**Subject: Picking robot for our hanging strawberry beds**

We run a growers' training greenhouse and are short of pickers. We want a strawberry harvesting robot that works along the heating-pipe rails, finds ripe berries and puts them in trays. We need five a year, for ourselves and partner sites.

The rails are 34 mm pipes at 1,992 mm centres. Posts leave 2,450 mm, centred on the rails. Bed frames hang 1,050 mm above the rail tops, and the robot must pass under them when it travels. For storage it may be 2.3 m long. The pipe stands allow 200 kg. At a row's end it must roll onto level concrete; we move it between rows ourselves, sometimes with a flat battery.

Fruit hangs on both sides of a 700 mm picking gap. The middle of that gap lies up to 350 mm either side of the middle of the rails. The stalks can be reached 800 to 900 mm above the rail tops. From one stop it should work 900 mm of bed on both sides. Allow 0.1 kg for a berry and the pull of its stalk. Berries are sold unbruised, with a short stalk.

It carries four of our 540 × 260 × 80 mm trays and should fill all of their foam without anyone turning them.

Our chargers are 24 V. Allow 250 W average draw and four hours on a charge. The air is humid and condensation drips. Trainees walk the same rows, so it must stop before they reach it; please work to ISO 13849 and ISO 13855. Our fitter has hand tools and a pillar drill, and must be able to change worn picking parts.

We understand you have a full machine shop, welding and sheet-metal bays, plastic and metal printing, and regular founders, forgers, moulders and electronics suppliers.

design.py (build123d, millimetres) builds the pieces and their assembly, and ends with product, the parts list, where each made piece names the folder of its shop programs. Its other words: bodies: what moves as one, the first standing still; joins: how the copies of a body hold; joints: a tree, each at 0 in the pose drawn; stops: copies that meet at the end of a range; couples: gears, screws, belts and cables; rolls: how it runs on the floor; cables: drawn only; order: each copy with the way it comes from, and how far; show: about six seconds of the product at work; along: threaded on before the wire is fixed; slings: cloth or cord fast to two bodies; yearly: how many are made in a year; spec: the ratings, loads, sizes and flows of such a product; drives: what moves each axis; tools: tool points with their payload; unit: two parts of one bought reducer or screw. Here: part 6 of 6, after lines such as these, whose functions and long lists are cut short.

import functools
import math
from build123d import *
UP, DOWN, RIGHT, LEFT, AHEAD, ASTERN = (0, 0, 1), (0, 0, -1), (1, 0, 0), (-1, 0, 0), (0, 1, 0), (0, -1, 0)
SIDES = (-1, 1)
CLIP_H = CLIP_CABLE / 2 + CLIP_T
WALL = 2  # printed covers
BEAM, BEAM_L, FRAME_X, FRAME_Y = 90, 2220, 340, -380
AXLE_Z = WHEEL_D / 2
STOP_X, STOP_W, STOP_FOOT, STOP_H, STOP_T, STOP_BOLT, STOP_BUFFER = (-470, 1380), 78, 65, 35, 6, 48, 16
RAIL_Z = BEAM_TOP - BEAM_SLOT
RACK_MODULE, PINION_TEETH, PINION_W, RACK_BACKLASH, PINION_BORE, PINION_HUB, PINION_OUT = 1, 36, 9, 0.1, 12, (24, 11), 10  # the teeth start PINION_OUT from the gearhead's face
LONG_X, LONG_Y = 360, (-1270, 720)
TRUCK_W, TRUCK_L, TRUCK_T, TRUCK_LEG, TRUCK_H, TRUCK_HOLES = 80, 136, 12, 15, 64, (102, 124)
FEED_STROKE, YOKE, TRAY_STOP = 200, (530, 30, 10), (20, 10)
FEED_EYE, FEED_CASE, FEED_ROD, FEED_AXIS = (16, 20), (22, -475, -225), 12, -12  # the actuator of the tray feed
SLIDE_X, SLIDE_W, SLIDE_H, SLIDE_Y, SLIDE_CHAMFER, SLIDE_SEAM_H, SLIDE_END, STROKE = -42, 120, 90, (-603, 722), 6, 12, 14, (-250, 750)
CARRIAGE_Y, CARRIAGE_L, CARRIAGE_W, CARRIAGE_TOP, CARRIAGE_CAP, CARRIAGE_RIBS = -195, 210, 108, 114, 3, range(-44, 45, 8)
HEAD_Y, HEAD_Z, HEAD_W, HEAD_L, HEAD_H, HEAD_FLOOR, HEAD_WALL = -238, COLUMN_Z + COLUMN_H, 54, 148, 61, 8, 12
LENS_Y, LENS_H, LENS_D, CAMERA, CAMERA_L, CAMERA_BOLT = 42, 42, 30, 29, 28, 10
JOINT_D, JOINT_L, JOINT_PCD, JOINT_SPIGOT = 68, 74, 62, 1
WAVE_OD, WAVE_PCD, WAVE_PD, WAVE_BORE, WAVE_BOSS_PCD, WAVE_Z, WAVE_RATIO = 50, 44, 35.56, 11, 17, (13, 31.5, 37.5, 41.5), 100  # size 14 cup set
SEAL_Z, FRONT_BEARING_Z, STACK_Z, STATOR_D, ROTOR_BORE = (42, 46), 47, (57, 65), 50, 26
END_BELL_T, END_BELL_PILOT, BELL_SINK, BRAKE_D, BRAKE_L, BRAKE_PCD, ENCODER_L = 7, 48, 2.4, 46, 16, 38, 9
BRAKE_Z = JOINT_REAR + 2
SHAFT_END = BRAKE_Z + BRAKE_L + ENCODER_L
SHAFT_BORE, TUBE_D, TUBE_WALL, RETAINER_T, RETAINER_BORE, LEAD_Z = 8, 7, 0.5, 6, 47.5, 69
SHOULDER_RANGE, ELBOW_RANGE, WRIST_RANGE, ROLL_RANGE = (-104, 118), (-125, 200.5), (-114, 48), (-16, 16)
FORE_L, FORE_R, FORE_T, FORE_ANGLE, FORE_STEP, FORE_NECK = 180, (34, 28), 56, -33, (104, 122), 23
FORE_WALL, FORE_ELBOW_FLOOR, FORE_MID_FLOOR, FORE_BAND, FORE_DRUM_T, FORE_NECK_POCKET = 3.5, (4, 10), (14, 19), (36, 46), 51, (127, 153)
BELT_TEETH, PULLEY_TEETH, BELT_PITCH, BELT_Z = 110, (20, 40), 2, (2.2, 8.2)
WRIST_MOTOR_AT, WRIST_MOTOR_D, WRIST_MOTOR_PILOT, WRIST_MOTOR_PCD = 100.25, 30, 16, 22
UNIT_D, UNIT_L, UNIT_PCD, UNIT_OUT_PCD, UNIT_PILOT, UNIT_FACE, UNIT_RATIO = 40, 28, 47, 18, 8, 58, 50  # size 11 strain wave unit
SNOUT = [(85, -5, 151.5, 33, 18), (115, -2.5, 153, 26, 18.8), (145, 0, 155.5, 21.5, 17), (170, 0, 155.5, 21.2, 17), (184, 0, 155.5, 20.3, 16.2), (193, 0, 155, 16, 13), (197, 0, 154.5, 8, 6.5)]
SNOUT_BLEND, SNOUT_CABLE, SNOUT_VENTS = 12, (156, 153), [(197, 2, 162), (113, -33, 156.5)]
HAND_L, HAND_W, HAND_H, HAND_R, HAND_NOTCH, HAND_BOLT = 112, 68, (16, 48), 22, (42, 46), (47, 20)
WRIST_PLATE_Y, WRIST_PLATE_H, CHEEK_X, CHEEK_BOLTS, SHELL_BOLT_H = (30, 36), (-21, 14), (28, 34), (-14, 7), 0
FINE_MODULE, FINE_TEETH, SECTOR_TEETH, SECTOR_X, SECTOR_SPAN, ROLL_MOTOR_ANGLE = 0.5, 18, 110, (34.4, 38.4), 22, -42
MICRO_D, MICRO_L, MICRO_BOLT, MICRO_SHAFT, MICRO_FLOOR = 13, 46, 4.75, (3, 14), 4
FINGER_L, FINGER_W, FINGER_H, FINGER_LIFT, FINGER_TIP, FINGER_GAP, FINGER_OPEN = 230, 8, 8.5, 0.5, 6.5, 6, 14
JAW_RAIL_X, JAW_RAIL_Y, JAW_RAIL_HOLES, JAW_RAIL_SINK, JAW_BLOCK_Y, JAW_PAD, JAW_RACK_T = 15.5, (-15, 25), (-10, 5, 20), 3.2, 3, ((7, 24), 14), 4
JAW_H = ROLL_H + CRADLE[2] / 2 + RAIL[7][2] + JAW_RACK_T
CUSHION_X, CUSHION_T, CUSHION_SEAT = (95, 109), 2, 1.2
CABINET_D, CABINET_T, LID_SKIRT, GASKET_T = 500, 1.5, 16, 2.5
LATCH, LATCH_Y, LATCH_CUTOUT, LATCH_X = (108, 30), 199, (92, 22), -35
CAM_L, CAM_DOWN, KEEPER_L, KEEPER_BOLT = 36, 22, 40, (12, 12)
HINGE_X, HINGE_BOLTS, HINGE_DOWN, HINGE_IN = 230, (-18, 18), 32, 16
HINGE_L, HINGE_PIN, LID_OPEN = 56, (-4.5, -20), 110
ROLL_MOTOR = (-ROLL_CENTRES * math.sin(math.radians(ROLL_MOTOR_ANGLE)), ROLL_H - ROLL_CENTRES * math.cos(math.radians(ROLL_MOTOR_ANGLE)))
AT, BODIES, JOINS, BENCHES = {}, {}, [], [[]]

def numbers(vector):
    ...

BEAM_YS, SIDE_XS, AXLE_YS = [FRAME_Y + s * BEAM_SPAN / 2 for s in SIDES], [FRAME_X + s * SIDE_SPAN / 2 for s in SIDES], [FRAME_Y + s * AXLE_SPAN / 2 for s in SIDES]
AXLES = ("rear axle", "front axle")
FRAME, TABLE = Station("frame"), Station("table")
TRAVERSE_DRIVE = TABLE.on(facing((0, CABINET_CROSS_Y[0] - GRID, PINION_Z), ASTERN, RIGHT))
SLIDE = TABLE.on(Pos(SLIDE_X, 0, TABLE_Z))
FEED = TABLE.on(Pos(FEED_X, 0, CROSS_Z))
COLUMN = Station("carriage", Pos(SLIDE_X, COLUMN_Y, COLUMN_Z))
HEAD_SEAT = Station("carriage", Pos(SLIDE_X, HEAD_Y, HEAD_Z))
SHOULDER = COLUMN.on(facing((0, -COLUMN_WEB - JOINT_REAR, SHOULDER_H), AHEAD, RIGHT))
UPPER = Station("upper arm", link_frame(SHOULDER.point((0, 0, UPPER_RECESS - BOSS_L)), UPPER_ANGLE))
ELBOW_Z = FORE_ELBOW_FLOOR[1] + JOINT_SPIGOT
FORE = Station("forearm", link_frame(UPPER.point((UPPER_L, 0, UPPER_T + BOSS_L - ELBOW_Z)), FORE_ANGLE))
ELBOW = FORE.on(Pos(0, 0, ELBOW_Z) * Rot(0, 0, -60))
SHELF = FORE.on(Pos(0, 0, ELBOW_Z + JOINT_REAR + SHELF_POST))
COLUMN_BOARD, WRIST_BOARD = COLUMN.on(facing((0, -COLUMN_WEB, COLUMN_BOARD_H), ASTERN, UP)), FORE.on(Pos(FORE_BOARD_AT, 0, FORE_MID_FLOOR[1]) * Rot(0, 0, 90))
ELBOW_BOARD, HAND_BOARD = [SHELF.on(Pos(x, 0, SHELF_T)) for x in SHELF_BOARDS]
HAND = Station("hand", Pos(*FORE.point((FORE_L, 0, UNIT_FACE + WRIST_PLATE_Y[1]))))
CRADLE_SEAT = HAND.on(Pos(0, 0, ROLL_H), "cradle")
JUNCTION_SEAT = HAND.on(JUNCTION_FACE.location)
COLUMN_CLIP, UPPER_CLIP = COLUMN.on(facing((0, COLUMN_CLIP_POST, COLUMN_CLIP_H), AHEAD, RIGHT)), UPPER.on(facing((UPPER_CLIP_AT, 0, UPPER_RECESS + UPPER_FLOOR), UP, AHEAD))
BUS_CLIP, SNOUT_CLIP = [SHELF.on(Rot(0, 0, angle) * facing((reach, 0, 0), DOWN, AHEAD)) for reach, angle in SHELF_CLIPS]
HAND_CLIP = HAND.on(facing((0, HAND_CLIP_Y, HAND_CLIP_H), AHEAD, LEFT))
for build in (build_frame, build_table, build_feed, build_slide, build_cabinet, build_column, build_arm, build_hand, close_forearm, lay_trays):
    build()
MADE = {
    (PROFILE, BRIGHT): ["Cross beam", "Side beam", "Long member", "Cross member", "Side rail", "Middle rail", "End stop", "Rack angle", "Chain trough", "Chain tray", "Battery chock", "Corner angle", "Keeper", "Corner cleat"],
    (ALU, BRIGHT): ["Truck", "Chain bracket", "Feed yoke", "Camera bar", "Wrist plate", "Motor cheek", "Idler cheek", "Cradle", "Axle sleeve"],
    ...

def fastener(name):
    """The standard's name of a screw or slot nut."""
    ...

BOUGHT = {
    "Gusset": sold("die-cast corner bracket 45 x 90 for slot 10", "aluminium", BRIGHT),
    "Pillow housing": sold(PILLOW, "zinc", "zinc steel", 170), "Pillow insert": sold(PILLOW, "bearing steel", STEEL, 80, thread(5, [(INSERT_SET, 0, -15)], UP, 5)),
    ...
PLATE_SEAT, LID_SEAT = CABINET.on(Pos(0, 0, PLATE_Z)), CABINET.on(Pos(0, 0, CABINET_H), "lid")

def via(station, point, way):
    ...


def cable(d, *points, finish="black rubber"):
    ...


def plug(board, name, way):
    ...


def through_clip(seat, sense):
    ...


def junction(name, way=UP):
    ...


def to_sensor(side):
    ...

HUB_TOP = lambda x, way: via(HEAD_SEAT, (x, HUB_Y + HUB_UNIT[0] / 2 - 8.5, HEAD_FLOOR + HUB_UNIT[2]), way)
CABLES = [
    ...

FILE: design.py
    *[cable(3, HUB_TOP(s * (10 + 2 * k), UP), via(HEAD_SEAT, (s * 6, k * 28, 48), (0, k, 0)), via(HEAD_SEAT, (s * HEAD_W / 2, k * LENS_Y, LENS_H), (s, 0, 0))) for s in SIDES for k in SIDES],

    cable(3, plug(ELBOW_BOARD, "motor", UP), via(SHELF, (40, 14, 23), AHEAD), via(SHELF, (44, 28, 4), DOWN), via(FORE, (44, 25, 96), DOWN), via(ELBOW, (0, JOINT_D / 2, LEAD_Z), ASTERN), via(ELBOW, (0, STATOR_D / 2 - 2, LEAD_Z), ASTERN)),
    cable(2, plug(ELBOW_BOARD, "brake", (1, 0.5, 1)), via(SHELF, (35, 28, 3), DOWN), via(FORE, (BRAKE_D / 2, 0, ELBOW_Z + BRAKE_Z + BRAKE_L / 2), LEFT)),
    cable(3, plug(ELBOW_BOARD, "sensors", UP), via(SHELF, (4, -28, 23), ASTERN), via(SHELF, (3, -39, 8), DOWN), via(FORE, (0, -BRAKE_D / 2, ELBOW_Z + SHAFT_END - ENCODER_L / 2), AHEAD)),
    cable(4, plug(ELBOW_BOARD, "bus out", (0.4, 0, 1)), via(SHELF, (25, -10, 28), (1, -0.4, 0)), via(SHELF, (60, -29, 2), DOWN), via(FORE, (66, -24, 70), DOWN), plug(WRIST_BOARD, "bus in", DOWN)),
    cable(4, plug(WRIST_BOARD, "bus out", UP), via(SHELF, (48, -31, 2), UP), via(SHELF, (46, -19, 24), AHEAD), plug(HAND_BOARD, "bus in", DOWN)),
    cable(3, plug(WRIST_BOARD, "motor", UP), via(FORE, (80, 12, 102), RIGHT), via(FORE, (WRIST_MOTOR_AT, 4, FORE_MID_FLOOR[1] + 62), DOWN)),
    cable(3, plug(WRIST_BOARD, "sensors", UP), via(FORE, (78, -4, 84), UP), via(FORE, (89, -4, 95), RIGHT), via(FORE, (WRIST_MOTOR_AT, -4, FORE_MID_FLOOR[1] + 62), DOWN)),
    # The hand cable has a spare loop under the cover, and goes into the hand along the wrist's axis, so that its length holds over the whole range.
    cable(4, plug(HAND_BOARD, "motor", UP), via(SHELF, (103, -1, 25), RIGHT), via(SHELF, (116, -1, 11), DOWN), via(SHELF, (103, 0, -CLIP_H), LEFT), *through_clip(SNOUT_CLIP, -1),
          via(FORE, (65, 6, 121), (0, 0.5, -1)), via(FORE, (80, 12, 109), RIGHT), via(FORE, (108, 8, 142), (0.6, -0.2, 1)), via(FORE, (136, -2, SNOUT_CABLE[1]), RIGHT),
          via(FORE, (SNOUT_CABLE[0], SNOUT[2][3], SNOUT_CABLE[1]), AHEAD), via(FORE, (168, 37, 146), (0.85, 0, -0.5)), via(FORE, (FORE_L, 22, 139), ASTERN), via(FORE, (FORE_L, 12, 139), ASTERN),
          via(HAND, (0, WALL / 2 - HAND_W / 2, 0), AHEAD), *through_clip(HAND_CLIP, -1)),
    cable(2.5, plug(HAND_BOARD, "sensors", UP), via(SHELF, (82, -14, 25), RIGHT), via(SHELF, (104, -6, 8), DOWN), through_clip(SNOUT_CLIP, -1)[0]),  # its eight sensor cores, from the end of its sheath
    cable(2.5, through_clip(HAND_CLIP, -1)[1], via(HAND, (8, -19, -30), (1, 0.4, 0)), via(HAND, (16, -7, -26), (0.2, 1, 1)), via(HAND, (15, -4, -17), UP), via(HAND, (13, -12, -9), ASTERN),
          junction("cable", DOWN)),  # its twelve cores in the hand, from the end of its sheath
    cable(1.5, junction("roll"), via(HAND, (22, 12, -21), AHEAD), via(HAND, (12, 25, -24), LEFT), via(HAND, (-16, 24, -23), LEFT), via(HAND, (-24, 22, -17), UP), via(HAND, (CHEEK_X[0] - MICRO_L, *ROLL_MOTOR), RIGHT)),
    cable(1.5, junction("fingers"), via(HAND, (14, -2, -12), (0.4, 1, 0)), via(HAND, (21, 6, -21), DOWN), via(CRADLE_SEAT, (6, 0, 4 - MICRO_L), LEFT)),
    cable(1.5, junction("far sensor"), via(HAND, (31, -11, -27), (1, 0.3, 0.3)), *to_sensor(1)),
    cable(1.5, junction("near sensor"), via(HAND, (10, -14.5, -30.5), (-1, 0, -0.3)), via(HAND, (4, -20.5, -32), (-0.5, -1, 0)), via(HAND, (-4, -25, -31), LEFT), via(HAND, (-31, -11, -27), (-1, 0.5, 0.3)), *to_sensor(-1)),
]


def hinge(name, on, station, axis, point=(0, 0, 0), moves=None, **more):
    return {"name": name, "type": "hinge", "on": on, "moves": moves or name, "at": station.point(point), "axis": numbers(axis), **more}


def slide(name, on, moves, station, axis, travel):
    return {"name": name, "type": "slide", "on": on, "moves": moves, "at": station.point(), "axis": numbers(axis), "range": list(travel)}


TRAVERSE = (STOP_X[0] + 20 + LONG_X + TRUCK_W / 2, STOP_X[1] - 20 - LONG_X - TRUCK_W / 2)
GRIP = (-FINGER_GAP / 2, (FINGER_OPEN - FINGER_GAP) / 2)
degrees_a_mm = lambda module, teeth: 360 / (math.pi * module * teeth)

product = {
    "name": "Strawberry harvesting robot on a rail",
    "yearly": 5,
    "pieces": {**{name: {"folder": name.lower().replace(" ", "_"), "material": material, "finish": finish} for (material, finish), names in MADE.items() for name in names}, **BOUGHT,
               **{name: fastener(name) for name in AT if " screw " in name or name.startswith("Slot nut")}},
    "bodies": BODIES,
    "joins": JOINS,
    "joints": [
        *[hinge(name, "frame", FRAME, RIGHT, (FRAME_X, y, AXLE_Z)) for name, y in zip(AXLES, AXLE_YS)],
        slide("traverse", "frame", "table", TABLE.on(Pos(0, FRAME_Y, RAIL_Z)), RIGHT, TRAVERSE),
        hinge("traverse pinion", "table", TRAVERSE_DRIVE, AHEAD),
        slide("slide", "table", "carriage", SLIDE.on(Pos(0, CARRIAGE_Y, SLIDE_H)), AHEAD, STROKE),
        slide("tray feed", "table", "tray feed", FEED.on(Pos(0, 0, FEED_AXIS)), AHEAD, (-FEED_STROKE, 0)),
        # Within the ranges of shoulder, elbow and wrist the controller keeps arm and hand clear of slide and trays.
        hinge("shoulder", "carriage", SHOULDER, AHEAD, moves="upper arm", range=list(SHOULDER_RANGE)),
        hinge("shoulder rotor", "carriage", SHOULDER, AHEAD, (0, 0, STACK_Z[0])),
        hinge("elbow", "upper arm", ELBOW, AHEAD, moves="forearm", range=list(ELBOW_RANGE)),
        hinge("elbow rotor", "forearm", ELBOW, AHEAD, (0, 0, STACK_Z[0])),
        hinge("wrist", "forearm", FORE, AHEAD, (FORE_L, 0, UNIT_FACE), "hand", range=list(WRIST_RANGE)),
        hinge("wrist input", "forearm", FORE, AHEAD, (FORE_L, 0, BELT_Z[1])),
        hinge("wrist rotor", "forearm", FORE, AHEAD, (WRIST_MOTOR_AT, 0, BELT_Z[1])),
        hinge("finger roll", "hand", CRADLE_SEAT, RIGHT, moves="cradle", range=list(ROLL_RANGE)),
        hinge("roll pinion", "hand", HAND, RIGHT, (SECTOR_X[0], *ROLL_MOTOR)),
        slide("fingers", "cradle", "finger", CRADLE_SEAT.on(Pos(JAW_RAIL_X, 0, 8)), AHEAD, GRIP),
        hinge("finger pinion", "cradle", CRADLE_SEAT, UP),
        hinge("lid", "table", LID_SEAT, RIGHT, (HINGE_X, HINGE_PIN[0] - CABINET_D / 2, HINGE_PIN[1]), range=[0, LID_OPEN], after={"latch cam": -90}, holds_by=["Tub leaf-1", "Lid leaf-1"]),
        hinge("latch cam", "lid", LID_SEAT, UP, (LATCH_X, LATCH_Y, -CAM_DOWN), range=[-90, 0], holds_by=["Latch-1", "Latch cam-1"]),
        slide("counter finger", "cradle", "counter finger", CRADLE_SEAT.on(Pos(-JAW_RAIL_X, 0, 8)), ASTERN, GRIP),
    ],
    "stops": [
        {"joint": "lid", "at": LID_OPEN, "between": ["Lid leaf-1", "Tub leaf-1"]},
        {"joint": "traverse", "at": TRAVERSE[0], "between": ["Truck-1", "Short buffer-1"]}, {"joint": "traverse", "at": TRAVERSE[1], "between": ["Truck-3", "Short buffer-3"]},
        *[{"joint": "tray feed", "at": end, "between": ["Feed rod-1", "Feed actuator-1"]} for end in (-FEED_STROKE, 0)],
        *[{"joint": "shoulder", "at": end, "between": [pin, "Long stop pin-1"]} for end, pin in zip(SHOULDER_RANGE, ("Stop pin-2", "Stop pin-3"))],
        *[{"joint": "elbow", "at": end, "between": ["Long stop pin-2", "Stop pin-4"]} for end in ELBOW_RANGE],
        *[{"joint": "wrist", "at": end, "between": [cheek, "Stop pin-1"]} for end, cheek in zip(WRIST_RANGE, ("Idler cheek-1", "Motor cheek-1"))],
        *[{"joint": "finger roll", "at": end, "between": ["Cradle-1", pin]} for end, pin in zip(ROLL_RANGE, ("Roll stop-1", "Roll stop-2"))],
        {"joint": "fingers", "at": GRIP[0], "between": ["Finger-1", "Finger-2"]}, {"joint": "fingers", "at": GRIP[1], "between": ["Finger block-1", "Cradle-1"]},
    ],
    "couples": [
        {"follows": "traverse pinion", "drive": "traverse", "ratio": degrees_a_mm(RACK_MODULE, PINION_TEETH), "between": ["Traverse pinion-1", "Traverse rack-1"]},
        {"follows": "shoulder rotor", "drive": "shoulder", "ratio": -WAVE_RATIO, "between": ["Wave generator-1", "Flexspline-1"], "unit": True},
        {"follows": "elbow rotor", "drive": "elbow", "ratio": WAVE_RATIO, "between": ["Wave generator-2", "Flexspline-2"], "unit": True},
        {"follows": "wrist input", "drive": "wrist", "ratio": -UNIT_RATIO, "between": ["Wrist input-1", "Wrist output-1"], "unit": True},
        {"follows": "wrist rotor", "drive": "wrist input", "between": ["Motor pulley-1", "Reducer pulley-1"], "belt": "Wrist belt-1"},
        {"follows": "roll pinion", "drive": "finger roll", "ratio": -SECTOR_TEETH / FINE_TEETH, "between": ["Fine pinion-2", "Roll sector-1"]},
        {"follows": "finger pinion", "drive": "fingers", "ratio": degrees_a_mm(FINE_MODULE, FINE_TEETH), "between": ["Fine pinion-1", "Finger rack-1"]},
        {"follows": "counter finger", "drive": "finger pinion", "ratio": 1 / degrees_a_mm(FINE_MODULE, FINE_TEETH), "between": ["Finger rack-2", "Fine pinion-1"]},
    ],
    "rolls": {"along": list(AHEAD), "wheels": [["rear axle", "Wheel-1"], ["front axle", "Wheel-3"]], "driven_by": "rear axle"},
    "slings": [["Cable chain-1", "table", "carriage"], ["Traverse chain-1", "frame", "table"]],
    "drives": [
        {"joint": "rear axle", "by": ["Travel motor-1", "Travel output-1"], "rated": 12, "peak": 24, "speed": 290, "brake": True},
        {"joint": "traverse", "by": ["Traverse motor-1", "Traverse shaft-1"], "rated": 160, "peak": 320, "speed": 170},
        {"joint": "slide", "by": ["Slide body-1", "Slider-1"], "rated": 170, "peak": 450, "speed": 500},
        {"joint": "tray feed", "by": ["Feed actuator-1", "Feed rod-1"], "rated": 100, "peak": 150, "speed": 45},
        {"joint": "shoulder", "by": ["Stator-1", "Rotor-1"], "rated": 7.8, "peak": 12, "speed": 120, "brake": True},
        {"joint": "elbow", "by": ["Stator-2", "Rotor-2"], "rated": 7.8, "peak": 12, "speed": 150, "brake": True},
        {"joint": "wrist", "by": ["Wrist motor-1", "Wrist motor shaft-1"], "rated": 3.5, "peak": 7, "speed": 180},
        {"joint": "finger roll", "by": ["Micro motor-2", "Micro shaft-2"], "rated": 0.8, "peak": 1.2, "speed": 35},
        # One pinion drives both racks, so each jaw gets half: after losses 27 N rated and 33 N at the current limit, for a cut of 15 N and 6 N on the cushions.
        {"joint": "fingers", "by": ["Micro motor-1", "Micro shaft-1"], "rated": 54, "peak": 66, "speed": 17},
    ],
    "tools": [{"on": "Finger-1", "at": HAND.point((-sum(CUSHION_X) / 2, 0, JAW_H + FINGER_H / 2)), "payload_kg": 0.1}],
    "cables": CABLES,
    "order": BENCHES[0],
    "show": [
        {"move": {"rear axle": -120, "traverse": 200, "slide": 560, "tray feed": -70, "fingers": GRIP[1]}, "light": True, "seconds": 1.6},
        {"move": {"shoulder": 95, "elbow": -75, "wrist": -20, "finger roll": 8}, "seconds": 1.2},
        {"move": {"traverse": 110}, "seconds": 0.8},
        {"move": {"fingers": GRIP[0]}, "seconds": 0.6},
        {"move": {"shoulder": 27, "elbow": -79, "wrist": -8, "finger roll": 0}, "seconds": 1.1},
        {"move": {"fingers": GRIP[1]}, "seconds": 0.6},
        {"move": {"shoulder": 0, "elbow": 0, "wrist": 0, "fingers": 0, "slide": 0, "tray feed": 0, "traverse": 0}, "seconds": 1.7},
    ],
    "spec": {"grams": 145000, "volts": 24, "watts": 250, "run_hours": 4},
}
